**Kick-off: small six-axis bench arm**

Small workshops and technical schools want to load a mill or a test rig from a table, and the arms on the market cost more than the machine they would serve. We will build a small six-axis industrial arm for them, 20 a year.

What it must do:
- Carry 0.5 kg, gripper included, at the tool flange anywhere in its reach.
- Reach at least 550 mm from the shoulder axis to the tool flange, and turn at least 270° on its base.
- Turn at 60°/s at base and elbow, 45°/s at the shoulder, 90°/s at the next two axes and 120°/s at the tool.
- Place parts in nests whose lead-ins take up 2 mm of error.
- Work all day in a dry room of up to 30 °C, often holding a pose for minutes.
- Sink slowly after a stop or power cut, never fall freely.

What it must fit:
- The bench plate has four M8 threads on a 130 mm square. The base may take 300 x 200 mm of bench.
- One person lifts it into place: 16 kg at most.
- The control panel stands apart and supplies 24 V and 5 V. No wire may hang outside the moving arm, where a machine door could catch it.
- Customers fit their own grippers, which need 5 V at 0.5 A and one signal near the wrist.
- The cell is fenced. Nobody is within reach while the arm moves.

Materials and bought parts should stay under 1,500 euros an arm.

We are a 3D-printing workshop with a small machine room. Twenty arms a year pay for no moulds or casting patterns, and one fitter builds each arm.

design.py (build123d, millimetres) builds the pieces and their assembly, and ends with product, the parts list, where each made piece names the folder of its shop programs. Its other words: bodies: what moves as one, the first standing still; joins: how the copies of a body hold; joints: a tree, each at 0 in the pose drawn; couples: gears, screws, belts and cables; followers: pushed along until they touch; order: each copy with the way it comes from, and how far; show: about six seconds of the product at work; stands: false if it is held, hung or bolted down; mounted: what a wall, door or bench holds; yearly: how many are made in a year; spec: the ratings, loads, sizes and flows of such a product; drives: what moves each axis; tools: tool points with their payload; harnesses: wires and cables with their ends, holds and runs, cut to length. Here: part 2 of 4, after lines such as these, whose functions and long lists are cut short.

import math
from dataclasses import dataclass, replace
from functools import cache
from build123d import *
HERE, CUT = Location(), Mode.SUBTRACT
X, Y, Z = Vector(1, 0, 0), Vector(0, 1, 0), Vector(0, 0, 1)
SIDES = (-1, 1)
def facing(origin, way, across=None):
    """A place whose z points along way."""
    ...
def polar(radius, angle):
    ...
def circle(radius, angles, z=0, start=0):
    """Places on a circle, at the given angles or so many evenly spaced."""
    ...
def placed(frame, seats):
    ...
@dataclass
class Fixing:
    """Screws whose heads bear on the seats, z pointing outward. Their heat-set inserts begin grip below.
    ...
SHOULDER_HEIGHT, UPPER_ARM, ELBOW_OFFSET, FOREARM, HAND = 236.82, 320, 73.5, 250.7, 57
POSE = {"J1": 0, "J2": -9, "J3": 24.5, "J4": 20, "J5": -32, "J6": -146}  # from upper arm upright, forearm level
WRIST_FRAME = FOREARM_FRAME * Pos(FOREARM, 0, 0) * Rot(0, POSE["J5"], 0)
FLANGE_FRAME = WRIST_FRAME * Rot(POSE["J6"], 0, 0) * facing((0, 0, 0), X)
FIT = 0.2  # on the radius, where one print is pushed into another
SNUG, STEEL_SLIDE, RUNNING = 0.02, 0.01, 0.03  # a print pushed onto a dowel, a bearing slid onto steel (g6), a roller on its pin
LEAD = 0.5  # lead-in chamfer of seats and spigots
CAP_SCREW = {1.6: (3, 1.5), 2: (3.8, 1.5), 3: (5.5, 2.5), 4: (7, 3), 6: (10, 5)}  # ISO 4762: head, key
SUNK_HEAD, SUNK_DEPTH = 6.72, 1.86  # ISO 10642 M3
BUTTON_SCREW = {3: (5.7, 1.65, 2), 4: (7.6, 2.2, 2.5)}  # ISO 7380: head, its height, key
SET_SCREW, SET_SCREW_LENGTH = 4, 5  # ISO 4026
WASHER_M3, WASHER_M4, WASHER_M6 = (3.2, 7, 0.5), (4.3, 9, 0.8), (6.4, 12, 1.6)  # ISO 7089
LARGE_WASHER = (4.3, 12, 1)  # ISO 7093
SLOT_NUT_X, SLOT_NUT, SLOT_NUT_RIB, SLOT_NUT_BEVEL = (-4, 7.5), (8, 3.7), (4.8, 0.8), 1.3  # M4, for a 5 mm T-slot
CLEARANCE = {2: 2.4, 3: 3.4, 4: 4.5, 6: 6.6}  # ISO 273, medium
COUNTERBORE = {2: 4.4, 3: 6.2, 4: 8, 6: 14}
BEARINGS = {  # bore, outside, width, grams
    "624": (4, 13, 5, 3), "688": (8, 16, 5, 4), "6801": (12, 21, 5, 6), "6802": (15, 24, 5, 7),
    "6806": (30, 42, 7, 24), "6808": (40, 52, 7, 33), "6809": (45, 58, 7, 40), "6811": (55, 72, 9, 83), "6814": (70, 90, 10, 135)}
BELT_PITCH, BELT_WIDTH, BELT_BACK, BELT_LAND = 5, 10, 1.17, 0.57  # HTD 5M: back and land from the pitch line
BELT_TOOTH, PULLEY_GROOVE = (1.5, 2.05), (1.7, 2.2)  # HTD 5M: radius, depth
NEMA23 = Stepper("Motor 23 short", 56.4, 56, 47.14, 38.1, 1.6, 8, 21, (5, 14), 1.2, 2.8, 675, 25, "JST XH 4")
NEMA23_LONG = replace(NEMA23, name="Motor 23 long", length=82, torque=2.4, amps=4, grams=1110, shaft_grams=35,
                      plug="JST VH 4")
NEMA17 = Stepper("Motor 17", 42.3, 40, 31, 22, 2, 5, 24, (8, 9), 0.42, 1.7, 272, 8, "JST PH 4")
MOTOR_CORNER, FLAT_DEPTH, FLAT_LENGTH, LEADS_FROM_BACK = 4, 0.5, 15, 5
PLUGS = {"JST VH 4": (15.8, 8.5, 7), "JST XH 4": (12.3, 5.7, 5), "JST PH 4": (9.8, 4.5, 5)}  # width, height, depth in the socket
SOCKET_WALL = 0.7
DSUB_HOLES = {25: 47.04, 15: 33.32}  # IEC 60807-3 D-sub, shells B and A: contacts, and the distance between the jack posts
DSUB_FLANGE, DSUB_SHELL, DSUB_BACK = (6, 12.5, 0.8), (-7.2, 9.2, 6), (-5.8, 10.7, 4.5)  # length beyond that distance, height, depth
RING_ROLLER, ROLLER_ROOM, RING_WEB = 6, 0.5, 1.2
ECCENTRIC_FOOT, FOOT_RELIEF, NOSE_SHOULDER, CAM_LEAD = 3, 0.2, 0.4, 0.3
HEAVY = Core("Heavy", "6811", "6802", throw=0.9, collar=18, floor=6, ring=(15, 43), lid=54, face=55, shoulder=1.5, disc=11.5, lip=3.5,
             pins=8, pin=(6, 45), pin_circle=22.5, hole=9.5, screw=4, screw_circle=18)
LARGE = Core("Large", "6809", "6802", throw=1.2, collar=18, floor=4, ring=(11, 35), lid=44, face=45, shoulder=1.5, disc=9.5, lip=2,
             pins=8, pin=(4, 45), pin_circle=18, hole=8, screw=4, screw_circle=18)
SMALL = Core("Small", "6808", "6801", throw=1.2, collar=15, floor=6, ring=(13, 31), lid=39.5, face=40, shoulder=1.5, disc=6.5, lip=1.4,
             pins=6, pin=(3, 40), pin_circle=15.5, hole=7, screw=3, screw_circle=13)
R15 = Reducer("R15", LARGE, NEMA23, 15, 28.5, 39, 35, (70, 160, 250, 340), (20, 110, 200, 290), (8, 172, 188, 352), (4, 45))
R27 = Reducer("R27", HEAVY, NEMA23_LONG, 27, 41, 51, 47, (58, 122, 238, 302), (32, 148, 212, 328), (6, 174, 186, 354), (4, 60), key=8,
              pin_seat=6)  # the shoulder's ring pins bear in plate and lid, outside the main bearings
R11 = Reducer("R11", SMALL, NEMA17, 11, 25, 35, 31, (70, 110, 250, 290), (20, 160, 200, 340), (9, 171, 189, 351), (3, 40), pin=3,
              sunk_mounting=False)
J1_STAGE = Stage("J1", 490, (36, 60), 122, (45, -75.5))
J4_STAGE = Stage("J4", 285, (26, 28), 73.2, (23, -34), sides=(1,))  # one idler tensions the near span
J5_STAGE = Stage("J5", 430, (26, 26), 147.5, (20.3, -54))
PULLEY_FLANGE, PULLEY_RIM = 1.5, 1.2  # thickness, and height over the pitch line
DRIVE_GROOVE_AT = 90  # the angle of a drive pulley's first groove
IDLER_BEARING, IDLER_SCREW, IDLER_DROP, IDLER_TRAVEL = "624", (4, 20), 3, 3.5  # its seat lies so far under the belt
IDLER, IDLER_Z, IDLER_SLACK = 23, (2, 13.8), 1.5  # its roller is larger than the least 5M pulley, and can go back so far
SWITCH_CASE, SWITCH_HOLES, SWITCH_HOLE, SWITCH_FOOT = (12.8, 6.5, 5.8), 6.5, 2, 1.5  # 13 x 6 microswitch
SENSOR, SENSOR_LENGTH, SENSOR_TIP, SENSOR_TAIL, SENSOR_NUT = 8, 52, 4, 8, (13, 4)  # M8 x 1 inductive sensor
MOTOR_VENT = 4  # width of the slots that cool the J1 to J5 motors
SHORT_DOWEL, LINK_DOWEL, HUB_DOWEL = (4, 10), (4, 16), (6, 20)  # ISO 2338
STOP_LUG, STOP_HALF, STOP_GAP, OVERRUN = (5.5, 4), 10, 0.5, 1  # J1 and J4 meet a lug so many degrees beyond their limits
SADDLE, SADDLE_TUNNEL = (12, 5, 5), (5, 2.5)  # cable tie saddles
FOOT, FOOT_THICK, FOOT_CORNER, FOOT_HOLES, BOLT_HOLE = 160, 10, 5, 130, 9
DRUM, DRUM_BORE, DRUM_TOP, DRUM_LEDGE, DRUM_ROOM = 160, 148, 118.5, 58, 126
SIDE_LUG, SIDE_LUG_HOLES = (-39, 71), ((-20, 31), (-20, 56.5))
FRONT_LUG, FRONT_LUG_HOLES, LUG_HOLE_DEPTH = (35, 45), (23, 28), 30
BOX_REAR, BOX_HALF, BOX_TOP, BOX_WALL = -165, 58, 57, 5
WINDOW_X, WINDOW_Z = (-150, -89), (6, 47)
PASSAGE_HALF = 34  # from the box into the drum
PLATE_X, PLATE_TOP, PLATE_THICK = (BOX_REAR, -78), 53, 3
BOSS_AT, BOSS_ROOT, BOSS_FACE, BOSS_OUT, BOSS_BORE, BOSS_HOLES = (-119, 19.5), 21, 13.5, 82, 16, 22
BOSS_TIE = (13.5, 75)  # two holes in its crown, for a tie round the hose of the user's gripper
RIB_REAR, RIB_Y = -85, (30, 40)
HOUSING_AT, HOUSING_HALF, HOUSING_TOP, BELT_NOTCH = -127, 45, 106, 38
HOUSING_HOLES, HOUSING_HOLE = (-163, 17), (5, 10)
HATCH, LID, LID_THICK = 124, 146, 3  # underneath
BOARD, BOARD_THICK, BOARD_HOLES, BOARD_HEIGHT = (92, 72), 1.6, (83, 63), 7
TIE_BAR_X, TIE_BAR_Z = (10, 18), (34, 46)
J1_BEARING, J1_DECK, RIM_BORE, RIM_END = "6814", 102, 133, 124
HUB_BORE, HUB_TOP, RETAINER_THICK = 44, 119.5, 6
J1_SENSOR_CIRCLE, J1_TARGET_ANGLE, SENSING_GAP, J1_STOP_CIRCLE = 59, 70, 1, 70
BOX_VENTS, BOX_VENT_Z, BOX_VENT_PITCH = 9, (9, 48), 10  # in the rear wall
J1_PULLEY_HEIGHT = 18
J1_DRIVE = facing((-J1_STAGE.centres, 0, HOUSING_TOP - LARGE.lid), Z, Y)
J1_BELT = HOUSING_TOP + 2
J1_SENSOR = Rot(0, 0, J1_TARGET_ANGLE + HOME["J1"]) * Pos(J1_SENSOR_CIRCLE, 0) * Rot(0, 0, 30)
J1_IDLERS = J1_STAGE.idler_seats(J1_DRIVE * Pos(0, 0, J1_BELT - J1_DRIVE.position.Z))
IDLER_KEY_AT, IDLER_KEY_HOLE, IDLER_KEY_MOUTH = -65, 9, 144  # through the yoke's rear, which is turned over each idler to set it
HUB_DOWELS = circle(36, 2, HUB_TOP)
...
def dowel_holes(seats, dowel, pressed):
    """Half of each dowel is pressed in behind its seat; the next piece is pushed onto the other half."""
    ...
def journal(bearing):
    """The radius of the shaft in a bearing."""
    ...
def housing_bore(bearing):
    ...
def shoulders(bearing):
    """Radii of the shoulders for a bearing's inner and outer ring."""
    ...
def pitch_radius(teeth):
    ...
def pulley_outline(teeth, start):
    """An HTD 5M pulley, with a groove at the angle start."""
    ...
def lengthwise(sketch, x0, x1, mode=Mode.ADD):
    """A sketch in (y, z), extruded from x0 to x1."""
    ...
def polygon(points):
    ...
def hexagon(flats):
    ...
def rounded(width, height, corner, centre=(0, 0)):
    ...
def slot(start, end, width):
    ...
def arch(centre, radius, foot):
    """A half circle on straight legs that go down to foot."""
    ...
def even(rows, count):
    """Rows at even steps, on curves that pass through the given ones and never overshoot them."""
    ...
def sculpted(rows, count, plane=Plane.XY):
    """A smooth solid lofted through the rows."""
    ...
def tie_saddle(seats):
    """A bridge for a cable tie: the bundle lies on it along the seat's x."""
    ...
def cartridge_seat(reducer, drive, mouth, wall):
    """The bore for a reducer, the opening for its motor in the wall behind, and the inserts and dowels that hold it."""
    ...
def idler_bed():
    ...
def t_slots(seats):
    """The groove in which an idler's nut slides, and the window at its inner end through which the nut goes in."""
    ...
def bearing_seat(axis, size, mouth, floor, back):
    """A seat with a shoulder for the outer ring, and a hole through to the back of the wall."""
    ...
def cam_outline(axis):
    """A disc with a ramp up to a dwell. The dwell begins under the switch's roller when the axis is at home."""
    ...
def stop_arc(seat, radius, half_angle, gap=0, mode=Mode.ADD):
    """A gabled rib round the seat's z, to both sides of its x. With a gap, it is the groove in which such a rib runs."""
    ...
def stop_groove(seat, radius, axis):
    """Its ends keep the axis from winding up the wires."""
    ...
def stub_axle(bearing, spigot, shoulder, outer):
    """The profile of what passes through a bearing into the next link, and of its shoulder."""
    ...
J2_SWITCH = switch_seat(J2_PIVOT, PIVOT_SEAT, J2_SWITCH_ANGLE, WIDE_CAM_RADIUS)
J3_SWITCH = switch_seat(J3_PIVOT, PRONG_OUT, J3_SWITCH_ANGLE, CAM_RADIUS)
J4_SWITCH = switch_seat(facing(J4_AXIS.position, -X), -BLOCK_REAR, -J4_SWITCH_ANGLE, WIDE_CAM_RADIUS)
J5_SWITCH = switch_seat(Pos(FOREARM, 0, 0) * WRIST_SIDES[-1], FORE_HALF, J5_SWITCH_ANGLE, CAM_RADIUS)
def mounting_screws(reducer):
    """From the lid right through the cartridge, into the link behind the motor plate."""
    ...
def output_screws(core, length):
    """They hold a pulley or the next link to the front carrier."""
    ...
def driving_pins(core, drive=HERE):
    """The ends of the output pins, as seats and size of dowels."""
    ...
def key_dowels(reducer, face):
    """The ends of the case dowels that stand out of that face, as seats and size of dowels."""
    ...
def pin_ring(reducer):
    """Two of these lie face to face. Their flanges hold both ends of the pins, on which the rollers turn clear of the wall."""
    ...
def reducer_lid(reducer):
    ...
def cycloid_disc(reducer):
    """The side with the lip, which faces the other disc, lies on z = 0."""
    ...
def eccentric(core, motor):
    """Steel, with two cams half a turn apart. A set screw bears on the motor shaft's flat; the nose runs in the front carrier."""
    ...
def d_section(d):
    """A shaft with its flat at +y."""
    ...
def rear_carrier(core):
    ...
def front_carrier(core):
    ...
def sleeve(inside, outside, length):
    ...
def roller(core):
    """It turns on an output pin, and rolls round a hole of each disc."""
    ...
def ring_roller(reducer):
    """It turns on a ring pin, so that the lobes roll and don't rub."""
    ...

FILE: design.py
def make_r11_ring():
    return pin_ring(R11)


def make_r11_roller():
    return ring_roller(R11)


def make_r11_lid():
    return reducer_lid(R11)


def make_r11_disc():
    return cycloid_disc(R11)


def make_heavy_eccentric():
    return eccentric(HEAVY, NEMA23_LONG)


def make_heavy_rear_carrier():
    return rear_carrier(HEAVY)


def make_heavy_front_carrier():
    return front_carrier(HEAVY)


def make_heavy_roller():
    return roller(HEAVY)


def make_large_eccentric():
    return eccentric(LARGE, NEMA23)


def make_large_rear_carrier():
    return rear_carrier(LARGE)


def make_large_front_carrier():
    return front_carrier(LARGE)


def make_large_roller():
    return roller(LARGE)


def make_small_eccentric():
    return eccentric(SMALL, NEMA17)


def make_small_rear_carrier():
    return rear_carrier(SMALL)


def make_small_front_carrier():
    return front_carrier(SMALL)


def make_small_roller():
    return roller(SMALL)


# ================================================================ belt stages
def drive_pulley(core, teeth, height, screws):
    """It sits on a reducer's output pins, which centre and drive it. The belt slides on over its bevelled end."""
    tip = pitch_radius(teeth) - BELT_LAND
    with BuildPart() as pulley:
        upright(pulley_outline(teeth, DRIVE_GROOVE_AT), core.face, core.face + height)
        turned([(tip - LEAD, 0), (tip + LEAD, -4 * LEAD), (tip + LEAD, 0)], Pos(0, 0, core.face + height), CUT)
        if core is SMALL:
            boss(HERE, 2 * (pitch_radius(teeth) + PULLEY_RIM), core.face, core.face + PULLEY_FLANGE)
        dowel_holes(*driving_pins(core), pressed=False)
        screw_holes(screws, height)
    return pulley.part


def make_idler_roller():
    """It is pressed over two bearings, down to its lip, and is wider than the belt. Its seat lies on z = 0."""
    top = LARGE_WASHER[2] + WASHER_M4[2] + 2 * BEARINGS[IDLER_BEARING][2]
    with BuildPart() as idler:
        boss(HERE, IDLER, *IDLER_Z)
        chamfer(idler.edges().filter_by(GeomType.CIRCLE), CAM_LEAD)
        bearing_seat(HERE, IDLER_BEARING, IDLER_Z[0], top, IDLER_Z[1])
    return idler.part


def make_j1_drive_pulley():
    return drive_pulley(LARGE, J1_STAGE.teeth[0], J1_PULLEY_HEIGHT, output_screws(LARGE, 16))


def make_small_drive_pulley():
    return drive_pulley(SMALL, J4_STAGE.teeth[0], PULLEY_FLANGE + BELT_WIDTH + 1, output_screws(SMALL, 12))


# ================================================================ base and J1
def jack_posts(contacts, seat=HERE):
    return [seat * post for post in circle(DSUB_HOLES[contacts] / 2, 2)]


def make_base():
    with BuildPart() as base:
        block((BOX_REAR, 0), (-BOX_HALF, BOX_HALF), (0, BOX_TOP))
        block((BOX_REAR + BOX_WALL, 0), (BOX_WALL - BOX_HALF, BOX_HALF - BOX_WALL), (BOX_WALL, BOX_TOP - BOX_WALL), CUT)
        upright(rounded(FOOT, FOOT, FOOT_CORNER), 0, FOOT_THICK)
        boss(HERE, DRUM, 0, DRUM_TOP)
        block((SIDE_LUG[0], 0), (-FOOT / 2, FOOT / 2), (0, SIDE_LUG[1]))
        block((0, FOOT / 2), (-FRONT_LUG[0], FRONT_LUG[0]), (0, FRONT_LUG[1]))
        for side in SIDES:  # ribs that carry the drive housing
            block((RIB_REAR, 0), (side * RIB_Y[0], side * RIB_Y[1]), (BOX_TOP, J1_DECK))
        # the inside of the drum, and the hatch under it
        pocket(HERE, DRUM_BORE, DRUM_TOP, DRUM_LEDGE)
        bore(HERE, DRUM_ROOM, FOOT_THICK, DRUM_LEDGE)
        bore(HERE, HATCH, 0, FOOT_THICK)
        bore(HERE, LID + 2 * FIT, 0, LID_THICK)
        block((RIB_REAR, 0), (-PASSAGE_HALF, PASSAGE_HALF), (BOX_WALL, WINDOW_Z[1]), CUT)
        block((-DRUM, 0), (-BELT_NOTCH, BELT_NOTCH), (HOUSING_TOP, DRUM_TOP), CUT)
        for seat in J1_IDLERS:
            extrude(seat * slot((-IDLER_SLACK, 0), (IDLER_TRAVEL, 0), IDLER + 2 * ROLLER_ROOM), DRUM_TOP, mode=CUT)
        block(TIE_BAR_X, (-DRUM_ROOM / 2, DRUM_ROOM / 2), TIE_BAR_Z)
        extrude(INLET_SADDLE * rounded(SADDLE[0] + 2, SADDLE[1] + 2, 1), BOX_WALL - INLET_SADDLE.position.Z)
        tie_saddle([BASE_SADDLE, INLET_SADDLE])
        # openings of the cable box
        block(WINDOW_X, (-BOX_HALF, BOX_WALL - BOX_HALF), WINDOW_Z, CUT)
        upright(rounded(NEMA23.side + 2 * PLUGS[NEMA23.plug][2] + 2, NEMA23.side + 6, 3, (-J1_STAGE.centres, 0)), BOX_TOP - BOX_WALL, BOX_TOP, CUT)
        with Locations((BOX_REAR, 0, sum(BOX_VENT_Z) / 2)), GridLocations(0, BOX_VENT_PITCH, 1, BOX_VENTS):
            Box(2 * BOX_WALL, MOTOR_VENT, BOX_VENT_Z[1] - BOX_VENT_Z[0], mode=CUT)
        for contacts, seat in CONNECTORS.values():
            span = DSUB_HOLES[contacts]
            extrude(seat * rounded(span + DSUB_BACK[0] + 2 * FIT, DSUB_BACK[1] + 2 * FIT, 1), -BOX_WALL, mode=CUT)
            extrude(seat * slot((-span / 2, 0), (span / 2, 0), CLEARANCE[3]), -BOX_WALL, mode=CUT)
            bore(jack_posts(contacts, seat), 10, -BOX_WALL, -JACK_WALL)
        # bolt holes
        bore(circle(FOOT_HOLES / math.sqrt(2), 4, start=45), BOLT_HOLE, 0, FOOT_THICK)
        for side in SIDES:
            bore([facing((x, 0, z), Y * side) for x, z in SIDE_LUG_HOLES], BOLT_HOLE, FOOT / 2 - LUG_HOLE_DEPTH, FOOT)
            bore(facing((0, side * FRONT_LUG_HOLES[0], FRONT_LUG_HOLES[1]), X), BOLT_HOLE, FOOT / 2 - LUG_HOLE_DEPTH, FOOT)
        screw_holes(RIM_SCREWS, 2)
        for fixing in (HOUSING_SCREWS, PLATE_SCREWS, LID_SCREWS, mounting_screws(R15).on(J1_DRIVE)):
            insert_holes(fixing)
    return base.part


def make_base_lid():
    with BuildPart() as lid:
        boss(HERE, LID, 0, LID_THICK)
        chamfer(lid.edges().filter_by(GeomType.CIRCLE), LEAD)
        boss(BOARD_SCREWS.seats, 8, LID_THICK - BOARD_HEIGHT - BOARD_THICK, -BOARD_THICK)
        insert_holes(BOARD_SCREWS)
        screw_holes(LID_SCREWS)
    return lid.part


def make_connector_board():
    with BuildPart() as board:
        with BuildSketch():
            Rectangle(*BOARD)
            with GridLocations(*BOARD_HOLES, 2, 2):
                Circle(1.6, mode=CUT)
        extrude(amount=BOARD_THICK)
    return board.part


def make_cable_plate():
    face = BOX_HALF + PLATE_THICK
    axis = facing((BOSS_AT[0], 0, BOSS_AT[1]), -Y)
    with BuildPart() as plate:
        block(PLATE_X, (-face, -BOX_HALF), (0, PLATE_TOP))
        loft([Plane.XZ.offset(out) * arch(BOSS_AT, radius, 0)
              for out, radius in ((face, BOSS_ROOT), (BOSS_OUT - 8, BOSS_ROOT - 3), (BOSS_OUT, BOSS_FACE))])
        block((-FOOT / 2 - FIT, 0), (-face, 0), (0, FOOT_THICK + FIT), CUT)
        pocket(axis, BOSS_BORE, BOSS_OUT, BOX_HALF)
        bore([axis * seat for seat in circle(BOSS_HOLES / 2, 2, start=90)], 2.8, BOSS_OUT - 10, BOSS_OUT)
        bore([Pos(BOSS_AT[0] + side * BOSS_TIE[0] / 2, -BOSS_TIE[1]) for side in SIDES], 2.8, BOSS_AT[1], PLATE_TOP)
        screw_holes(PLATE_SCREWS)
    return plate.part


def make_drive_housing():
    with BuildPart() as housing:
        upright(slot((HOUSING_AT, 0), (0, 0), 2 * HOUSING_HALF), BOX_TOP, HOUSING_TOP)
        bore(HERE, DRUM + 2 * FIT, BOX_TOP, HOUSING_TOP)
        for side in SIDES:
            block((RIB_REAR - FIT, 0), (side * (RIB_Y[0] - 2 * FIT), side * RIB_Y[1]), (BOX_TOP, J1_DECK + LEAD), CUT)
        cartridge_seat(R15, J1_DRIVE, LARGE.lid, BULKHEAD)
        bore([Pos(HOUSING_HOLES[0], side * HOUSING_HOLES[1], HOUSING_TOP) for side in SIDES], HOUSING_HOLE[0], -HOUSING_HOLE[1], 0)
        screw_holes(HOUSING_SCREWS, 2)
    return housing.part


def make_bearing_carrier():
    """Holds the two J1 bearings, the idlers, the sensor and the stop lug. Its rim is open toward the belt."""
    width, radius = BEARINGS[J1_BEARING][2], DRUM_BORE / 2 - FIT
    with BuildPart() as carrier:
        turned([(0, DRUM_LEDGE), (radius - LEAD, DRUM_LEDGE), (radius, DRUM_LEDGE + LEAD), (radius, DRUM_TOP), (RIM_BORE / 2, DRUM_TOP),
                (RIM_BORE / 2, J1_DECK), (0, J1_DECK)])
        upright(polygon([(0, 0), polar(DRUM, RIM_END), polar(DRUM, -RIM_END)]), J1_DECK, DRUM_TOP, CUT)
        bearing_seat(HERE, J1_BEARING, J1_DECK, J1_DECK - width, DRUM_LEDGE)
        pocket(HERE, housing_bore(J1_BEARING), DRUM_LEDGE, DRUM_LEDGE + width)
        for seat in J1_IDLERS:
            extrude(seat * idler_bed(), J1_DECK - seat.position.Z)
        t_slots(J1_IDLERS)
        boss(HERE, 2 * radius, DRUM_LEDGE, DRUM_TOP, Mode.INTERSECT)
        stop_arc(Pos(0, 0, DRUM_TOP), J1_STOP_CIRCLE, STOP_HALF)
        insert_holes(RIM_SCREWS, spare=2.3)
        # the sensor's upper nut is trapped; a socket reaches the lower one
        extrude(J1_SENSOR * Pos(0, 0, J1_DECK) * hexagon(SENSOR_NUT[0] + FIT), -SENSOR_NUT[1], mode=CUT)
        bore(J1_SENSOR, SENSOR + 2 * FIT, DRUM_LEDGE, J1_DECK)
        bore(J1_SENSOR, 21, DRUM_LEDGE, J1_DECK - 3 * SENSOR_NUT[1])
    return carrier.part


def make_hub():
    """The hollow J1 shaft, in one with its pulley."""
    seat, collar = journal(J1_BEARING), shoulders(J1_BEARING)[0]
    rim, flange = pitch_radius(J1_STAGE.teeth[1]) + PULLEY_RIM, J1_BELT - LEAD
    with BuildPart() as hub:
        turned([(0, DRUM_LEDGE), (seat - LEAD, DRUM_LEDGE), (seat, DRUM_LEDGE + LEAD), (seat, J1_DECK), (collar, J1_DECK), (collar, J1_DECK + 2),
                (rim, flange - PULLEY_FLANGE), (rim, flange), (0, flange)])
        upright(pulley_outline(J1_STAGE.teeth[1], 0), flange, HUB_TOP)
        bore(HERE, HUB_BORE, DRUM_LEDGE, HUB_TOP)
        dowel_holes(HUB_DOWELS, HUB_DOWEL, pressed=True)
        insert_holes(YOKE_SCREWS)
        insert_holes(RETAINER_SCREWS)
    return hub.part


def make_retainer():
    outer, under = shoulders(J1_BEARING)[0], DRUM_LEDGE - RETAINER_THICK
    with BuildPart() as retainer:
        turned([(HUB_BORE / 2, under + 2), (HUB_BORE / 2 + 2, under), (outer, under), (outer, DRUM_LEDGE), (HUB_BORE / 2, DRUM_LEDGE)])
        screw_holes(RETAINER_SCREWS)
    return retainer.part


# ================================================================ shoulder yoke and J2
@cache
def cheeks():
    with BuildPart() as skin:
        across(arch((0, SHOULDER_HEIGHT), CHEEK_RADIUS, CHEEK_FOOT), -CHEEK_OUT, CHEEK_OUT)
        rims = [edge for face in skin.faces().filter_by(Axis.Y) for edge in face.edges() if edge.center().Z > CHEEK_FOOT + 1]
        fillet(rims, CHEEK_ROUND)
    return skin.part

def make_yoke():
    with BuildPart() as yoke:
        add(cheeks())
        add(sculpted(YOKE_ROWS, 10))
        lengthwise(rounded(2 * CHEEK_IN, 200, YOKE_FLOOR_CORNER, (0, YOKE_FLOOR + 100)), -DRUM, DRUM, CUT)
        block((-DRUM, DRUM), (CHEEK_SPLIT, DRUM), (CHEEK_SPLIT_FOOT, 2 * SHOULDER_HEIGHT), CUT)
        # the way of the wires, from the hub up the far cheek to the pivot
        turned([(0, HUB_TOP), (HUB_BORE / 2, HUB_TOP), (HUB_BORE / 2, HUB_TOP + 18), (0, HUB_TOP + 40)], mode=CUT)
        lengthwise(polygon(YOKE_DUCT), -DUCT_HALF, DUCT_HALF, CUT)
        bore(J2_PIVOT, CAM_ROOM, PIVOT_SEAT, CHEEK_SPLIT)
        block(SWITCH_BAY[0], (PIVOT_SEAT, CHEEK_SPLIT), SWITCH_BAY[1], CUT)
        bearing_seat(J2_PIVOT, J2_BEARING, PIVOT_SEAT, PIVOT_SEAT - BEARINGS[J2_BEARING][2], CHEEK_IN)
        stop_groove(Pos(0, 0, DRUM_TOP), J1_STOP_CIRCLE, "J1")
        tie_saddle(YOKE_SADDLE)
        # screws to the hub and to the J2 carrier
        screw_holes(YOKE_SCREWS.on(Pos(0, 0, -WASHER_M6[2])), 30)
        dowel_holes(HUB_DOWELS, HUB_DOWEL, pressed=False)
        bore(cheek_seats(), CHEEK_COUNTERBORE, 0, CHEEK_OUT - CHEEK_IN)
        bore(cheek_seats(), CHEEK_SLEEVE[1], -CHEEK_GRIP, 0)
        bore(FLOOR_HOLES, COUNTERBORE[4], YOKE_FLOOR - 30, YOKE_FLOOR)
        bore(Pos(IDLER_KEY_AT, 0), IDLER_KEY_HOLE, HUB_TOP, IDLER_KEY_MOUTH)
        upright(slot((IDLER_KEY_AT, 0), (-DRUM / 2, 0), IDLER_KEY_HOLE), IDLER_KEY_MOUTH, YOKE_FLOOR, CUT)
        screw_holes(TARGET_SCREW, 5)
        for fixing in (SWITCH_SCREWS.on(J2_SWITCH), CHEEK_SCREWS, TARGET_SCREW):
            insert_holes(fixing)
    return yoke.part


def cheek_seats():
    """The floors of the eight counterbores in the near cheek."""
    return [facing(J2_PIVOT.position, -Y) * seat for seat in circle(HEAVY.screw_circle, HEAVY.pins, CHEEK_IN + CHEEK_GRIP)]


def cheek_drive_screws():
    """The eight screws that show on the near cheek. Each bears on a washer, which spans its sleeve's hole."""
    washer = WASHER_M4[2]
    return Fixing(HEAVY.screw, 35, washer + CHEEK_GRIP + SLEEVE_KEY, [Pos(0, 0, washer)]).on(cheek_seats())


def make_cheek_sleeve():
    """Pushed through the cheek into the J2 carrier, it centres the carrier and takes its torque. It stops short, so the screw clamps both."""
    return sleeve(CHEEK_SLEEVE[0], CHEEK_SLEEVE[1] - SNUG, CHEEK_GRIP + SLEEVE_KEY - LEAD)


def make_cheek_cover():
    with BuildPart() as cover:
        add(cheeks())
        block((-DRUM, DRUM), (CHEEK_SPLIT, DRUM), (CHEEK_SPLIT_FOOT + FIT, 2 * SHOULDER_HEIGHT), Mode.INTERSECT)
        across(arch((0, SHOULDER_HEIGHT), 22, CHEEK_SPLIT_FOOT), CHEEK_SPLIT, CHEEK_ROOM, CUT)
        screw_holes(CHEEK_SCREWS, 12)
    return cover.part


def make_j2_pivot():
    """Screwed to the barrel through the far cheek's bearing; it ends in the homing cam, under the cheek's cover."""
    with BuildPart() as pivot:
        turned(stub_axle(J2_BEARING, J2_SPIGOT, PIVOT_SEAT, J2_CAM_END))
        upright(cam_outline("J2"), PIVOT_SEAT + 1, J2_CAM_END)
        flared_bore(PIVOT_BORE, J2_SPIGOT, J2_CAM_END, LEAD, 0.8)
        dowel_holes(J2_PIVOT_DOWELS, SHORT_DOWEL, pressed=True)
        screw_holes(J2_PIVOT_SCREWS, 10)
    return pivot.part


# ================================================================ upper arm
@cache
def arm_skin():
    with BuildPart() as skin:
        boss(ELBOW_PIVOT, BARREL, -BARREL_HALF, BARREL_HALF)
        block((-BARREL, BARREL), (-BARREL, BARREL), (ARM_ROWS[0][0], BARREL), CUT)
        add(sculpted(ARM_ROWS, 28))
        boss(ELBOW_PIVOT, BARREL - 1, -BARREL_HALF, BARREL_HALF)
    return skin.part


def shell_blank(side):
    """One half of the barrel and the arm's root, with the socket for the waist's tenon."""
    with BuildPart() as shell:
        add(arm_skin())
        block((-BARREL, BARREL), (0, side * BARREL), (-BARREL, WAIST_SPLIT), Mode.INTERSECT)
        block((TENON_X[0] - FIT, TENON_X[1] + FIT), (0, side * TENON_HALF), (TENON_FOOT - LEAD, WAIST_SPLIT), CUT)
        screw_holes(WAIST_SCREWS, 15)
        dowel_holes(WAIST_DOWELS[side], HUB_DOWEL, pressed=False)
        dowel_holes(SHELL_DOWELS, LINK_DOWEL, pressed=side > 0)
    return shell.part


def make_drive_shell():
    with BuildPart() as shell:
        add(shell_blank(-1))
        cartridge_seat(R27, J2_DRIVE, BARREL_HALF + J2_DRIVE.position.Y, BULKHEAD)
        bore(facing(SHELL_ROOM_AT, Y), SHELL_ROOM, J2_DRIVE.position.Y + BULKHEAD, 0)  # air round the motor
        screw_holes(SHELL_SCREWS, 40)
    return shell.part


def make_cable_shell():
    with BuildPart() as shell:
        add(shell_blank(1))
        bore(facing(SHELL_ROOM_AT, Y), SHELL_ROOM, 0, SHELL_END)
        lengthwise(polygon(SHELL_DUCT), ARM_DUCT_X[0], TENON_X[1] + FIT, CUT)
        pocket(ELBOW_PIVOT, BEARINGS[J2_BEARING][0] + 2 * FIT, BARREL_HALF, J2_SPIGOT)
        flared_bore(PIVOT_BORE, SHELL_END, J2_SPIGOT, 2, LEAD, ELBOW_PIVOT)
        dowel_holes(placed(ELBOW_PIVOT, J2_PIVOT_DOWELS), SHORT_DOWEL, pressed=False)
        for angle in SHELL_VENTS:
            across(slot(polar(BARREL / 4, angle), polar(BARREL, angle), MOTOR_VENT), *SHELL_VENT_Y, CUT)
        block(*SHELL_POST)
        tie_saddle(SHELL_SADDLE)
        insert_holes(SHELL_SCREWS)
        insert_holes(J2_PIVOT_SCREWS.on(ELBOW_PIVOT))
    return shell.part


def crotch(x, depth):
    """The U between the prongs, at x."""
    with BuildSketch(Plane.YZ.offset(x)) as section:
        with BuildLine():
            Polyline((CROTCH_HALF, CROTCH_CENTRE), (CROTCH_HALF, UPPER_ARM), (-CROTCH_HALF, UPPER_ARM), (-CROTCH_HALF, CROTCH_CENTRE))
            add(Edge.make_ellipse(CROTCH_HALF, depth, Plane.XY.shift_origin((0, CROTCH_CENTRE)), 180, 360))
        make_face()
    return section.sketch


def blend(rows, side):
    """The crescent by which a prong's lower end runs out into the waist."""
    x, z = SPINE[-1]
    add(Solid.make_loft([Wire.make_circle(BLEND_RADIUS, Plane((x, side * y, z - drop), x_dir=Z, z_dir=Y)) for y, drop in rows], ruled=True))


def make_waist():
    with BuildPart() as waist:
        add(sculpted(ARM_ROWS, 28))
        across(arch(HORN_CENTRE, HORN_RADIUS, WAIST_SPLIT), -PRONG_IN, PRONG_IN, Mode.INTERSECT)
        for side in SIDES:
            blend(WAIST_BLEND, side)
        loft([crotch(*row) for row in even(CROTCH_DEPTHS, 10)], mode=CUT)
        across(polygon([(TENON_X[0], WAIST_SPLIT), (TENON_X[0], TENON_FOOT + 1), (TENON_X[0] + 1, TENON_FOOT), (TENON_X[1] - 1, TENON_FOOT),
                        (TENON_X[1], TENON_FOOT + 1), (TENON_X[1], WAIST_SPLIT)]), -TENON_HALF, TENON_HALF)
        lengthwise(polygon(WAIST_DUCT), *ARM_DUCT_X, CUT)
        dowel_holes(PRONG_DOWELS[-1] + PRONG_DOWELS[1], LINK_DOWEL, pressed=True)
        dowel_holes(WAIST_DOWELS[-1] + WAIST_DOWELS[1], HUB_DOWEL, pressed=True)
        for fixing in (WAIST_SCREWS, *PRONG_SCREWS.values()):
            insert_holes(fixing)
    return waist.part


def banana(radius):
    with BuildSketch() as outline:
        SlotArc(Edge.make_three_point_arc(*SPINE), 2 * radius)
    return outline.sketch


def in_prong_frame(part):
    with BuildPart() as piece:
        add(PRONG_FRAME.inverse() * part)
    return piece.part


def prong_blank(side):
    with BuildPart() as prong:
        across(banana(COVER_RADIUS), side * PRONG_IN, side * PRONG_OUT)
        chamfer(outermost(prong, -side), PRONG_BEVEL)
        blend(PRONG_BLEND, side)
        dowel_holes(PRONG_DOWELS[side], LINK_DOWEL, pressed=False)
        screw_holes(PRONG_SCREWS[side], 4)
        insert_holes(COVER_SCREWS[side])
    return prong.part


def prong_drive_screws():
    """They hold the J3 carrier."""
    return output_screws(LARGE, 12).on(Pos(0, 0, UPPER_ARM) * J3_DRIVE)


def prong_drive_pins():
    return driving_pins(LARGE, Pos(0, 0, UPPER_ARM) * J3_DRIVE)


def make_drive_prong():
    with BuildPart() as prong:
        add(prong_blank(-1))
        pocket(J3_PIVOT, 2 * R15.radius + 1.6, -PRONG_IN, J3_FACE)
        dowel_holes(*prong_drive_pins(), pressed=False)
        screw_holes(prong_drive_screws(), 4)
    return in_prong_frame(prong.part)


def make_cable_prong():
    x, z, d = PRONG_PORT
    with BuildPart() as prong:
        add(prong_blank(1))
        bearing_seat(J3_PIVOT, PIVOT_BEARING, PRONG_IN, PRONG_IN + BEARINGS[PIVOT_BEARING][2], PRONG_OUT)
        flared_bore(d, PRONG_IN, PRONG_OUT, LEAD, 3, facing((x, 0, z), Y))
        tie_saddle(PRONG_SADDLES)
        insert_holes(SWITCH_SCREWS.on(J3_SWITCH))
    return in_prong_frame(prong.part)


def cover_holes(cover, screws, depth):
    """Counterbores that run out through the rounded rim."""
    screw_holes(screws)
    bore(screws.seats, COUNTERBORE[screws.d], 0, depth)
    seat, radius = abs(screws.seats[0].position.Y), COUNTERBORE[screws.d] / 2
    walls = [face for face in cover.faces().filter_by(GeomType.CYLINDER) if abs(face.bounding_box().size.X - 2 * radius) < 0.01]
    fillet([edge for wall in walls for edge in wall.edges() if all(abs(end.Y) > seat + 0.1 for end in edge.vertices())], COVER_LIP)


def cover_dome(side, inset):
    with BuildPart() as dome:
        across(banana(COVER_RADIUS - inset), side * PRONG_OUT, side * (COVER_OUT - inset))
        fillet(outermost(dome, side), COVER_ROUND - inset)
    return dome.part


def arm_cover(side):
    """A domed shell with a raised panel, and a column for each screw."""
    screws = COVER_SCREWS[side]
    with BuildPart() as room:
        add(cover_dome(side, COVER_WALL))
        bore(screws.seats, COVER_COLUMN, -screws.grip, COVER_OUT)
    with BuildPart() as cover:
        add(cover_dome(side, 0))
        across(banana(PANEL_RADIUS), side * COVER_OUT, side * PANEL_OUT)
        fillet(outermost(cover, side), 2)
        add(room.part, mode=CUT)
        cover_holes(cover, screws, PANEL_OUT - PRONG_OUT)
    return in_prong_frame(cover.part)


def make_near_arm_cover():
    return arm_cover(-1)


def make_far_arm_cover():
    return arm_cover(1)


# ================================================================ elbow, J3 and J4
def blister(x0, x1):
    """The raised pad on each side, beside the J4 reducer."""
    with BuildPart() as pad:
        block(BLISTER_X, (-BLISTER_OUT, BLISTER_OUT), BLISTER_Z)
        fillet(pad.edges().filter_by(Axis.Z).group_by(Axis.X)[0], 5)
        block((x0, x1), (-BARREL, BARREL), (-BARREL, BARREL), Mode.INTERSECT)
    return pad.part


def elbow_outline():
    with BuildSketch() as outline:
        with BuildLine():
            Polyline((ELBOW_RADIUS, 0), (ELBOW_RADIUS, ELBOW_TOP), (ELBOW_REAR, ELBOW_TOP), (ELBOW_REAR, -ELBOW_RADIUS), (0, -ELBOW_RADIUS))
            CenterArc((0, 0), ELBOW_RADIUS, -90, 90)
        make_face()
    return outline.sketch


def crown(x, rise):
    half = ELBOW_HALF - ELBOW_ROUND
    with BuildSketch(Plane.YZ.offset(x)) as section:
        with BuildLine():
            Polyline((half, ELBOW_TOP), (half, BAY_TOP), (-half, BAY_TOP), (-half, ELBOW_TOP))
            Bezier((-half, ELBOW_TOP), (0, ELBOW_TOP + 2 * rise), (half, ELBOW_TOP))
        make_face()
    return section.sketch


def post_dowels():
    """The J4 drive is held by its lid, so its dowels stand out on that side."""
    return key_dowels(R11, J4_DRIVE * Pos(0, 0, SMALL.lid))


def make_elbow_housing():
    motor_bay, drive_z = J3_DRIVE.position.Y + BULKHEAD, J4_DRIVE.position.Z
    post = J4_DRIVE.position.X + SMALL.lid
    with BuildPart() as housing:
        across(elbow_outline(), -ELBOW_HALF, ELBOW_HALF)
        fillet(housing.edges().filter_by(Axis.X).group_by(Axis.Z)[-1], ELBOW_ROUND)
        turned([(0, -ELBOW_HALF), (ELBOW_RADIUS + 9, -ELBOW_HALF), (ELBOW_RADIUS + 4, -ELBOW_BOSS), (0, -ELBOW_BOSS)], ELBOW_PIVOT)
        across(elbow_outline(), -BARREL, BARREL, Mode.INTERSECT)
        loft([crown(ELBOW_REAR, ELBOW_CROWN[0]), crown(ELBOW_RADIUS, ELBOW_CROWN[1])])
        add(blister(ELBOW_REAR, -ELBOW_RADIUS - LEAD))
        # bays for the spindle block, the belt and the J3 motor
        block((ELBOW_REAR, BAY_FRONT), (-BAY_HALF, BAY_HALF), (BAY_SHELF, BAY_TOP), CUT)
        block((ELBOW_REAR, BELT_BAY), (-BAY_HALF, BAY_HALF), (BAY_FLOOR, BAY_SHELF), CUT)
        block((BELT_BAY, 0), (motor_bay, BAY_HALF), (BAY_FLOOR, BAY_SHELF), CUT)
        bore(ELBOW_PIVOT, -2 * BAY_FLOOR, motor_bay, BAY_HALF)
        cartridge_seat(R15, J3_DRIVE, ELBOW_BOSS + J3_DRIVE.position.Y, BULKHEAD)
        with BuildSketch(Plane(ELBOW_PIVOT).offset(BAY_HALF)):  # window under the pivot, with four lugs
            Circle(-BAY_FLOOR)
            with Locations(*[Pos(seat.position.X, seat.position.Y) for seat in J3_PIVOT_SCREWS.seats]):
                Circle(4.5, mode=CUT)
        extrude(amount=ELBOW_HALF - BAY_HALF, mode=CUT)
        bore(J4_AXIS, 2 * shoulders(J4_BEARING)[1], BAY_FRONT, ELBOW_RADIUS)
        for side in SIDES:  # posts for the J4 drive
            block((post, post + POST_THICK), (side * POST_IN, side * BAY_HALF), (drive_z - POST_HALF, drive_z + POST_HALF))
        dowel_holes(*post_dowels(), pressed=False)
        t_slots(J4_IDLERS)
        stop_arc(facing((ELBOW_RADIUS, 0, ELBOW_OFFSET), X, -Z), J4_STOP_CIRCLE, STOP_HALF)
        for x in ELBOW_VENTS:  # air comes in under the J3 motor, and leaves by the cap
            block((x - MOTOR_VENT / 2, x + MOTOR_VENT / 2), ELBOW_VENT_Y, (-ELBOW_RADIUS, BAY_FLOOR), CUT)
        tie_saddle(ELBOW_SADDLE)
        screw_holes(BLOCK_SCREWS, 4)
        screw_holes(CAP_SCREWS, 4)
        insert_holes(J4_DRIVE_SCREWS)
        insert_holes(J3_PIVOT_SCREWS.on(ELBOW_PIVOT))
    return housing.part


def make_elbow_cap():
    along_x, (vent_x, vent_z) = Plane((0, 0, 0), x_dir=Z, z_dir=X), REAR_VENT_AT
    tabs = [(math.copysign(1, seat.position.Y), (seat.position.Z - 4.5, seat.position.Z + 4.5)) for seat in CAP_SCREWS.seats]
    with BuildPart() as room:
        add(sculpted(CAP_ROOM_ROWS, 14, along_x))
        for side, z in tabs:
            block(CAP_TAB, (side * CAP_TAB_IN, side * ELBOW_HALF), z, CUT)
    with BuildPart() as cap:
        add(sculpted(CAP_ROWS, 14, along_x))
        add(blister(BLISTER_X[0], ELBOW_REAR))
        lengthwise(rounded(*REAR_VENT, 3, (0, vent_z)), vent_x, CAP_ROWS[1][0])
        add(room.part, mode=CUT)
        for side, z in tabs:  # they reach into the housing
            block((ELBOW_REAR - 1, CAP_TAB[1]), (side * CAP_TAB_IN, side * BAY_HALF), z)
        for side in SIDES:
            for z, rear in VENTS:
                across(slot((rear, z), (VENT_FRONT - VENT_WIDTH / 2, z), VENT_WIDTH), side * VENT_IN, side * ELBOW_BOSS, CUT)
        lengthwise(rounded(*(size - 2 * REAR_VENT_RIM for size in REAR_VENT), 1, (0, vent_z)), vent_x, CAP_ROWS[1][0], CUT)
        for y in CAP_VENTS:
            block(CAP_VENT_X, (y - MOTOR_VENT / 2, y + MOTOR_VENT / 2), (-ELBOW_RADIUS, 0), CUT)
        insert_holes(CAP_SCREWS)
    return cap.part


def make_j3_pivot():
    """Screwed to the elbow; it runs in the far prong's bearing and ends in the homing cam."""
    seat, collar = journal(PIVOT_BEARING), shoulders(PIVOT_BEARING)[0]
    ring, tip = PRONG_IN + BEARINGS[PIVOT_BEARING][2], PRONG_OUT + SWITCH_CASE[2]
    with BuildPart() as pivot:
        turned([(0, ELBOW_HALF), (ELBOW_RADIUS, ELBOW_HALF), (ELBOW_RADIUS, ELBOW_BOSS), (collar, ELBOW_BOSS), (collar, PRONG_IN),
                (seat, PRONG_IN), (seat, ring - LEAD), (seat - LEAD, ring), (0, ring)])
        upright(cam_outline("J3"), ring, tip)
        flared_bore(PIVOT_BORE, ELBOW_HALF, tip, 8, 1.5)
        screw_holes(J3_PIVOT_SCREWS)
    return pivot.part


def make_spindle_block():
    width, half, (ear_rear, ear_in, ear_half) = BEARINGS[J4_BEARING][2], BAY_HALF - FIT, BLOCK_EAR
    with BuildPart() as carrier:
        block((BLOCK_REAR, BAY_FRONT), (-half, half), (BAY_SHELF, BAY_TOP - 2 * FIT))
        chamfer(carrier.edges().filter_by(Axis.X), 3)
        chamfer(carrier.faces().sort_by(Axis.X)[-1].edges(), LEAD)
        for side in SIDES:
            block((ear_rear, BLOCK_REAR), (side * ear_in, side * half), (BLOCK_ROW - ear_half, BLOCK_ROW + ear_half))
        bearing_seat(J4_AXIS, J4_BEARING, BAY_FRONT, BAY_FRONT - width, BLOCK_REAR)
        pocket(J4_AXIS, housing_bore(J4_BEARING), BLOCK_REAR, BLOCK_REAR + width)
        tie_saddle(BLOCK_SADDLE)
        insert_holes(BLOCK_SCREWS)
        insert_holes(SWITCH_SCREWS.on(J4_SWITCH))
    return carrier.part


def make_spindle():
    seat, collar, (rear, front) = journal(J4_BEARING), shoulders(J4_BEARING)[0], SPINDLE_X
    with BuildPart() as spindle:
        turned([(0, rear), (seat - LEAD, rear), (seat, rear + LEAD), (seat, BAY_FRONT), (collar, BAY_FRONT), (collar, front - LEAD),
                (collar - LEAD, front), (0, front)])
        bore(HERE, SPINDLE_BORE, rear, front)
        dowel_holes(SPINDLE_DOWELS, SHORT_DOWEL, pressed=True)
        dowel_holes(J4_PULLEY_DOWELS, SHORT_DOWEL, pressed=False)
        screw_holes(SPINDLE_SCREWS, 40)
        insert_holes(J4_PULLEY_SCREWS)
    return spindle.part


def make_j4_pulley():
    """It clamps the spindle's bearings; its flange is the homing cam."""
    teeth, cam = J4_STAGE.teeth[1], J4_FACE + PULLEY_FLANGE + BELT_WIDTH + LEAD
    seat, collar = journal(J4_BEARING), shoulders(J4_BEARING)[0]
    with BuildPart() as pulley:
        upright(pulley_outline(teeth, J4_GROOVE_AT), J4_FACE, cam)
        turned([(0, cam), (collar, cam), (collar, BLOCK_REAR), (seat, BLOCK_REAR), (seat, SPINDLE_X[0] - LEAD),
                (seat - LEAD, SPINDLE_X[0]), (0, SPINDLE_X[0])])
        upright(cam_outline("J4"), cam, BLOCK_REAR - 1)
        dowel_holes(J4_PULLEY_DOWELS, SHORT_DOWEL, pressed=True)
        flared_bore(SPINDLE_BORE, J4_FACE, SPINDLE_X[0], 1.5, LEAD)
        screw_holes(J4_PULLEY_SCREWS)
    return pulley.part


# ================================================================ forearm and J5
def forearm_outline(inset=0):
    height, tip = FORE_HALF_HEIGHT - inset, FORE_TIP - inset
    run = FORE_TIP_AT - FORE_CREASE
    taper = math.degrees(math.atan2(height, run) - math.asin(tip / math.hypot(height, run)))
    dx, z = polar(tip, 90 - taper)
    with BuildSketch() as outline:
        with BuildLine():
            Polyline((FORE_TIP_AT + dx, z), (FORE_CREASE, height), (FORE_ROOT + inset, height), (FORE_ROOT + inset, -height),
                     (FORE_CREASE, -height), (FORE_TIP_AT + dx, -z))
            ThreePointArc((FORE_TIP_AT + dx, -z), (FORE_TIP_AT + tip, 0), (FORE_TIP_AT + dx, z))
        make_face()
    return outline.sketch


def port_outline():
    length, width = PORT_SIZE
    return slot((PORT_AT, (width - length) / 2), (PORT_AT, (length - width) / 2), width)

def make_forearm():
    chamber_floor = J5_DRIVE.position.Y - BULKHEAD + 2
    with BuildPart() as forearm:
        across(forearm_outline(), -FORE_HALF, FORE_HALF)
        upright(rounded(200, 2 * NOTCH_HALF, NOTCH_CORNER, (NOTCH_REAR + 100, 0)), -FORE_OUT, FORE_OUT, CUT)
        upright(port_outline(), FORE_TIP, PORT_SEAT)
        # seat of the spindle, and the way of the wires round the J5 motor
        pocket(ALONG, 2 * (shoulders(J4_BEARING)[0] + FIT), FORE_ROOT, SPINDLE_X[1])
        dowel_holes(placed(ALONG, SPINDLE_DOWELS), SHORT_DOWEL, pressed=False)
        stop_groove(facing((ELBOW_RADIUS, 0, 0), X, -Z), J4_STOP_CIRCLE, "J4")
        bore(ALONG, SPINDLE_BORE, FORE_ROOT, ROOT_DUCT[0][0])
        upright(polygon(ROOT_DUCT), -SPINDLE_BORE / 2 - 1, SPINDLE_BORE / 2 + 1, CUT)
        across(polygon(CHAMBER), -FORE_HALF, chamber_floor, CUT)
        block(*ROOT_RIB)
        extrude(FORK_SADDLE * rounded(*FORK_WELL), SADDLE[2], mode=CUT)
        tie_saddle([ROOT_SADDLE, FORK_SADDLE])
        cartridge_seat(R11, J5_DRIVE, SMALL.face, BULKHEAD)
        # gripper port
        block(*PORT_WELL, CUT)
        boss(PORT_PEG, PORT_PEG_SIZE[0], 0, PORT_PEG_SIZE[1])
        with Locations((PORT_AT, 0, PORT_SEAT)):
            Box(PORT_SOCKET[0] + FIT, PORT_SOCKET[1] + FIT, 2 * PORT_SOCKET[2], mode=CUT)
            Box(PORT_SOCKET[0], PORT_SOCKET[1] - 1, 2 * (PORT_SEAT - PORT_WELL[2][1]), mode=CUT)
        for side in SIDES:
            bearing_seat(Pos(FOREARM, 0, 0) * WRIST_SIDES[side], J5_BEARING, FORE_HALF, FORE_HALF - BEARINGS[J5_BEARING][2], NOTCH_HALF)
        t_slots(J5_IDLERS)
        for x in FORE_VENTS:
            block((x - MOTOR_VENT / 2, x + MOTOR_VENT / 2), FORE_VENT_Y, (-FORE_HALF_HEIGHT, CHAMBER[1][1]), CUT)
        for fixing in forearm_fixings():
            insert_holes(fixing)
    return forearm.part


def forearm_fixings():
    return [SPINDLE_SCREWS.on(ALONG), SWITCH_SCREWS.on(J5_SWITCH), PORT_SCREWS, *FORE_SCREWS.values()]


def forearm_dome(side, inset):
    with BuildPart() as dome:
        across(forearm_outline(inset), side * FORE_HALF, side * (FORE_OUT - inset))
        fillet(outermost(dome, side).sort_by(Axis.X)[1:], FORE_ROUND[side] - inset)
    return dome.part


def forearm_cover(side):
    screws = FORE_SCREWS[side]
    with BuildPart() as room:
        add(forearm_dome(side, FORE_WALL))
        for x, z in FORE_HOLES:
            across(slot((x, z), (x, 2 * z), COVER_COLUMN), 0, side * FORE_OUT, CUT)
    with BuildPart() as cover:
        add(forearm_dome(side, 0))
        add(room.part, mode=CUT)
        cover_holes(cover, screws, FORE_OUT - FORE_HALF)
    return cover.part


def make_near_forearm_cover():
    return forearm_cover(-1)


def make_far_forearm_cover():
    return forearm_cover(1)


def make_port_cap():
    with BuildPart() as cap:
        upright(port_outline(), PORT_SEAT, PORT_TOP)
        fillet(cap.faces().sort_by(Axis.Z)[-1].edges(), 2)
        pocket(PORT_PEG, PORT_PEG_SIZE[0] + 2 * FIT, 0, PORT_PEG_SIZE[1] + LEAD)
        screw_holes(PORT_SCREWS, 4)
    return cap.part


def make_j5_pulley():
    teeth, flange = J5_STAGE.teeth[1], J5_BELT + BELT_WIDTH + FIT
    with BuildPart() as pulley:
        turned(stub_axle(J5_BEARING, J5_SPIGOT, FORE_HALF, J5_BELT))
        upright(pulley_outline(teeth, 0), J5_BELT - LEAD, flange)
        boss(HERE, 2 * (pitch_radius(teeth) + PULLEY_RIM), flange, flange + J5_FLANGE)
        dowel_holes(J5_DOWELS, SHORT_DOWEL, pressed=True)
        screw_holes(J5_PULLEY_SCREWS, 5)
    return pulley.part


def make_j5_pivot():
    with BuildPart() as pivot:
        turned(stub_axle(J5_BEARING, J5_SPIGOT, FORE_HALF, J5_CAM_END))
        upright(cam_outline("J5"), FORE_HALF + 1, J5_CAM_END)
        dowel_holes(J5_DOWELS, SHORT_DOWEL, pressed=True)
        flared_bore(J5_BORE, J5_SPIGOT, J5_CAM_END, 1.5, LEAD)
        screw_holes(J5_PIVOT_SCREWS, 5)
    return pivot.part


# ================================================================ wrist and J6
def bracket_outline():
    """Round over the sensor, with flanks that spread down to the barrel."""
    y, z = polar(BRACKET_TOP, BRACKET_FLANK)
    z += J6_SENSOR_HEIGHT
    foot = y + (z - BRACKET_FOOT) * math.tan(math.radians(BRACKET_FLANK))
    with BuildSketch() as outline:
        with BuildLine():
            Polyline((-y, z), (-foot, BRACKET_FOOT), (foot, BRACKET_FOOT), (y, z))
            ThreePointArc((y, z), (0, J6_SENSOR_HEIGHT + BRACKET_TOP), (-y, z))
        make_face()
    return outline.sketch


def make_wrist():
    wall = GEARBOX_X[1] + WRIST_WALL
    with BuildPart() as groove:  # over the bracket's crown
        block(BRACKET_GROOVE, (-WRIST / 2, WRIST / 2), (J6_SENSOR_HEIGHT + 3, WRIST))
        bore(J6_SENSOR, 2 * (BRACKET_TOP - BRACKET_GROOVE_DEPTH), *BRACKET_X)
    with BuildPart() as wrist:
        boss(ALONG * Rot(0, 0, -90), WRIST, *WRIST_X)
        boss(WRIST_SIDES[1], WRIST_PAD, FIT - WRIST / 2, WRIST / 2 - FIT)
        lengthwise(bracket_outline(), *BRACKET_X)
        add(groove.part, mode=CUT)
        bore(J6_SENSOR, SENSOR + 2 * FIT, *BRACKET_X)
        # the gearmotor comes in from behind
        lengthwise(rounded(NEMA14_SIDE + 2, NEMA14_SIDE + 2, 7), WRIST_X[0], GEARBOX_X[0] + LEAD, CUT)
        bore(ALONG, GEARBOX + 2 * FIT, *GEARBOX_X)
        pocket(ALONG, GEARBOX_PILOT + FIT, GEARBOX_X[1], GEARBOX_X[1] + NEMA17.pilot_height + LEAD)
        bore(ALONG, GEARBOX_PILOT - 5, GEARBOX_X[1], wall)
        bore(ALONG, WRIST_MOUTH, wall, WRIST_X[1])
        screw_holes(GEARBOX_SCREWS)
        bore(WRIST_FRAME.inverse() * FLANGE_FRAME * facing((0, 0, SET_SCREW_AT), Y), 4, 0, WRIST)  # for the set screw's key
        for side, fixing in ((-1, J5_PIVOT_SCREWS), (1, J5_PULLEY_SCREWS)):
            bore(WRIST_SIDES[side], BEARINGS[J5_BEARING][0] + 2 * FIT, J5_SPIGOT, WRIST)
            dowel_holes(placed(WRIST_SIDES[side], J5_DOWELS), SHORT_DOWEL, pressed=False)
            insert_holes(fixing.on(WRIST_SIDES[side]), spare=6)
        across(slot((WRIST_X[0], 0), (1, 0), 2 * WRIST_SLOT), -WRIST, 0, CUT)  # the wires' way from the pivot
        extrude(WRIST_SADDLE * rounded(SADDLE[0] + 2, SADDLE[1], 1), -3)
        tie_saddle(WRIST_SADDLE)
    return wrist.part


def make_flange():
    """The tool flange with its homing tab."""
    back = HAND - FLANGE_THICK
    with BuildPart() as flange:
        with BuildSketch(Plane.XY.offset(HAND)) as tab:
            Polygon((-TAB_ROOT[0], TAB_ROOT[1]), TAB_ROOT, (0, TAB_REACH), align=None)
            fillet(tab.vertices().sort_by(Axis.Y)[-1], 3)
        extrude(amount=-TAB_THICK)
        boss(HERE, FLANGE, back, HAND)
        pocket(HERE, GEARBOX_SHAFT + 2 * FIT, back, HAND)
        bore(circle(FLANGE_CIRCLES[0] / 2, 6), 2.6, back, HAND)
        bore(circle(FLANGE_CIRCLES[1] / 2, 6), 3.2, back, HAND)
        insert_holes(TOOL_INSERTS)
        insert_holes(HUB_SCREWS)
        insert_holes(TAB_SCREW, spare=0.5)
    return flange.part


def make_flange_hub():
    """Aluminium; a set screw bears on the gearbox shaft's flat."""
    radius, (back, front) = FLANGE_HUB / 2, FLANGE_HUB_Z
    with BuildPart() as hub:
        turned([(GEARBOX_SHAFT / 2, back), (radius - LEAD, back), (radius, back + LEAD), (radius, front - LEAD), (radius - LEAD, front),
                (GEARBOX_SHAFT / 2, front)])
        screw_holes(HUB_SCREWS)
        bore(facing((0, 0, SET_SCREW_AT), Y), SET_SCREW, 0, FLANGE_HUB)
    return hub.part

# ================================================================ bought parts
def hex_socket(key, top, depth):
    upright(hexagon(key), top, top - depth, CUT)


def make_screw(d, length):
    head, key = CAP_SCREW[d]
    with BuildPart() as screw:
        turned([(0, -length), (0.38 * d, -length), (d / 2, 0.12 * d - length), (d / 2, 0), (head / 2, 0), (head / 2, 0.9 * d),
                (head / 2 - 0.1 * d, d), (0, d)])
        hex_socket(key, d, 0.55 * d)
    return screw.part


def make_sunk_screw(length):
    with BuildPart() as screw:
        turned([(0, -length), (1.2, -length), (1.5, 0.3 - length), (1.5, -SUNK_DEPTH), (SUNK_HEAD / 2, 0), (0, 0)])
        hex_socket(2, 0, 1.3)
    return screw.part


def make_button_screw(d, length):
    head, height, key = BUTTON_SCREW[d]
    with BuildPart() as screw:
        with BuildSketch(Plane.XZ):
            with BuildLine():
                Polyline((0.4 * d, height), (0, height), (0, -length), (0.38 * d, -length), (d / 2, 0.12 * d - length), (d / 2, 0),
                         (head / 2, 0), (head / 2, 0.15 * height))
                RadiusArc((0.4 * d, height), (head / 2, 0.15 * height), 0.6 * head)
            make_face()
        revolve(axis=Axis.Z)
        hex_socket(key, height, 0.6 * height)
    return screw.part


def make_slot_nut():
    (width, thick), (rib, rib_height) = SLOT_NUT, SLOT_NUT_RIB
    with BuildPart() as nut:
        block(SLOT_NUT_X, (-width / 2, width / 2), (-thick, 0))
        chamfer(nut.edges().filter_by(Axis.X).group_by(Axis.Z)[0], SLOT_NUT_BEVEL)
        block(SLOT_NUT_X, (-rib / 2, rib / 2), (0, rib_height))
        with Locations((SLOT_NUT_X[1] - 1.6, 0, 0.2 - thick)):
            Sphere(1)  # its sprung ball
        bore(HERE, IDLER_SCREW[0], -thick, rib_height)
    return nut.part


def make_set_screw(d, length):
    with BuildPart() as screw:
        turned([(0, -length), (0.38 * d, -length), (d / 2, 0.12 * d - length), (d / 2, 0), (0, 0)])
        hex_socket(d / 2, 0, d / 2)
    return screw.part


def make_washer(hole, outside, thick):
    return tube(hole, outside, 0, thick)


def make_insert(d, length):
    return tube(d, insert_hole(d), -length, 0)


def make_dowel(d, length):
    with BuildPart() as pin:
        boss(HERE, d, 0, length)
        chamfer(pin.edges().filter_by(GeomType.CIRCLE), d / 10)
    return pin.part


def make_inner_ring(size):
    inside, outside, width, _ = BEARINGS[size]
    return tube(inside, inside + 0.32 * (outside - inside), 0, width)


def make_outer_ring(size):
    """With the balls and shields, which lie a little below the faces."""
    inside, outside, width, _ = BEARINGS[size]
    shield, rim = (inside + 0.32 * (outside - inside)) / 2 + 0.05, (outside - 0.32 * (outside - inside)) / 2
    with BuildPart() as ring:
        turned([(shield, 0.3), (rim, 0.3), (rim, 0), (outside / 2, 0), (outside / 2, width), (rim, width), (rim, width - 0.3),
                (shield, width - 0.3)])
    return ring.part


def motor_section(motor, screw_room):
    with BuildSketch() as section:
        Rectangle(motor.side, motor.side)
        chamfer(section.vertices(), MOTOR_CORNER)
        if screw_room:
            with PolarLocations(motor.holes / math.sqrt(2) + 5, 4, start_angle=45):
                SlotCenterToCenter(10, 9.6, mode=CUT)
    return section.sketch


def socket_mouth(motor):
    return 0, -motor.side / 2 - PLUGS[motor.plug][2], LEADS_FROM_BACK - motor.length


def make_motor(motor):
    through, (width, height, depth) = motor.side == NEMA23.side, PLUGS[motor.plug]
    with BuildPart() as case:
        upright(motor_section(motor, False), 0, -motor.caps[0])
        upright(motor_section(motor, through), -motor.caps[0], -motor.length)
        with Locations(Pos(socket_mouth(motor)) * Pos(0, depth / 2, 0)):
            Box(width + 2 * SOCKET_WALL, depth, height + 2 * SOCKET_WALL)
            Box(width, depth, height, mode=CUT)
        boss(HERE, motor.pilot, 0, motor.pilot_height)
        bore(HERE, motor.shaft + 0.1, motor.caps[1] - motor.length - 0.1, motor.pilot_height)
        bore(circle(motor.holes / math.sqrt(2), 4, start=45), *((5.1, -motor.caps[0]) if through else (3, -4.5)), 0)
    return case.part


def make_motor_shaft(motor):
    with BuildPart() as shaft:
        boss(HERE, motor.shaft, motor.caps[1] - motor.length, motor.reach - FLAT_LENGTH)
        upright(d_section(motor.shaft), 0, motor.reach)
    return shaft.part


def make_nut(d, flats, height):
    corner = flats / math.sqrt(3)
    with BuildPart() as nut:
        upright(hexagon(flats), 0, height)
        turned([(d / 2, 0), (0.48 * flats, 0), (corner + 0.1, 0.07 * flats), (corner + 0.1, height - 0.07 * flats), (0.48 * flats, height),
                (d / 2, height)], mode=Mode.INTERSECT)
    return nut.part


def make_gearmotor():
    """NEMA 14 with its planetary gearbox, along z."""
    with BuildPart() as case:
        upright(motor_section(replace(NEMA17, side=NEMA14_SIDE), False), NEMA14_BACK, GEARBOX_X[0])
        boss(HERE, GEARBOX, *GEARBOX_X)
        boss(HERE, GEARBOX_PILOT, GEARBOX_X[1], GEARBOX_X[1] + NEMA17.pilot_height)
        bore(HERE, GEARBOX_SHAFT + 0.1, GEARBOX_X[1] - 15.1, HAND)
        bore(circle(GEARBOX_HOLES / 2, 4, GEARBOX_X[1], 45), 3, -6, 0)
    return case.part


def make_gearmotor_shaft():
    with BuildPart() as shaft:
        boss(HERE, GEARBOX_SHAFT, GEARBOX_X[1] - 15, HAND - FLAT_LENGTH)
        upright(d_section(GEARBOX_SHAFT), GEARBOX_X[1], HAND)
    return shaft.part


def belt_line(stage, outward):
    """The closed line that lies so far outside the belt's pitch line."""
    wheels = [(Vector(0, 0), pitch_radius(stage.teeth[0])), (Vector(0, -stage.centres), pitch_radius(stage.teeth[1]))]
    for side in stage.sides:  # idlers bend it the other way
        wheels.insert(1 if side < 0 else len(wheels), (Vector(side * stage.idlers[0], stage.idlers[1]), -IDLER / 2 - BELT_BACK))
    spans = []
    for (a, ra), (b, rb) in zip(wheels, wheels[1:] + wheels[:1]):
        normal = (b - a).normalized().rotate(Axis.Z, math.degrees(math.asin((ra - rb) / (b - a).length)) - 90)
        spans.append((a + normal * (ra + outward), b + normal * (rb + outward)))
    with BuildLine() as line:
        for (start, end), (following, _) in zip(spans, spans[1:] + spans[:1]):
            Line(start, end)
            TangentArc(end, following, tangent=end - start)
    return line.wire()


def make_belt(stage):
    teeth, (tooth, depth) = stage.length // BELT_PITCH, BELT_TOOTH
    pitch_line = belt_line(stage, 0)
    first = pitch_line.param_at_point(polar(pitch_radius(stage.teeth[0]), DRIVE_GROOVE_AT + POSE[stage.axis] * stage.ratio))
    spots = [(first + k / teeth) % 1 for k in range(teeth)]
    inward = math.copysign(BELT_LAND + depth - tooth, -(pitch_line % first).X)
    with BuildPart() as belt:
        with BuildSketch():
            add(Face(belt_line(stage, BELT_BACK), [belt_line(stage, -BELT_LAND)]))
            with Locations(*[pitch_line @ spot + Z.cross(pitch_line % spot) * inward for spot in spots]):
                Circle(tooth)
        extrude(amount=BELT_WIDTH, dir=Z)
    return belt.part
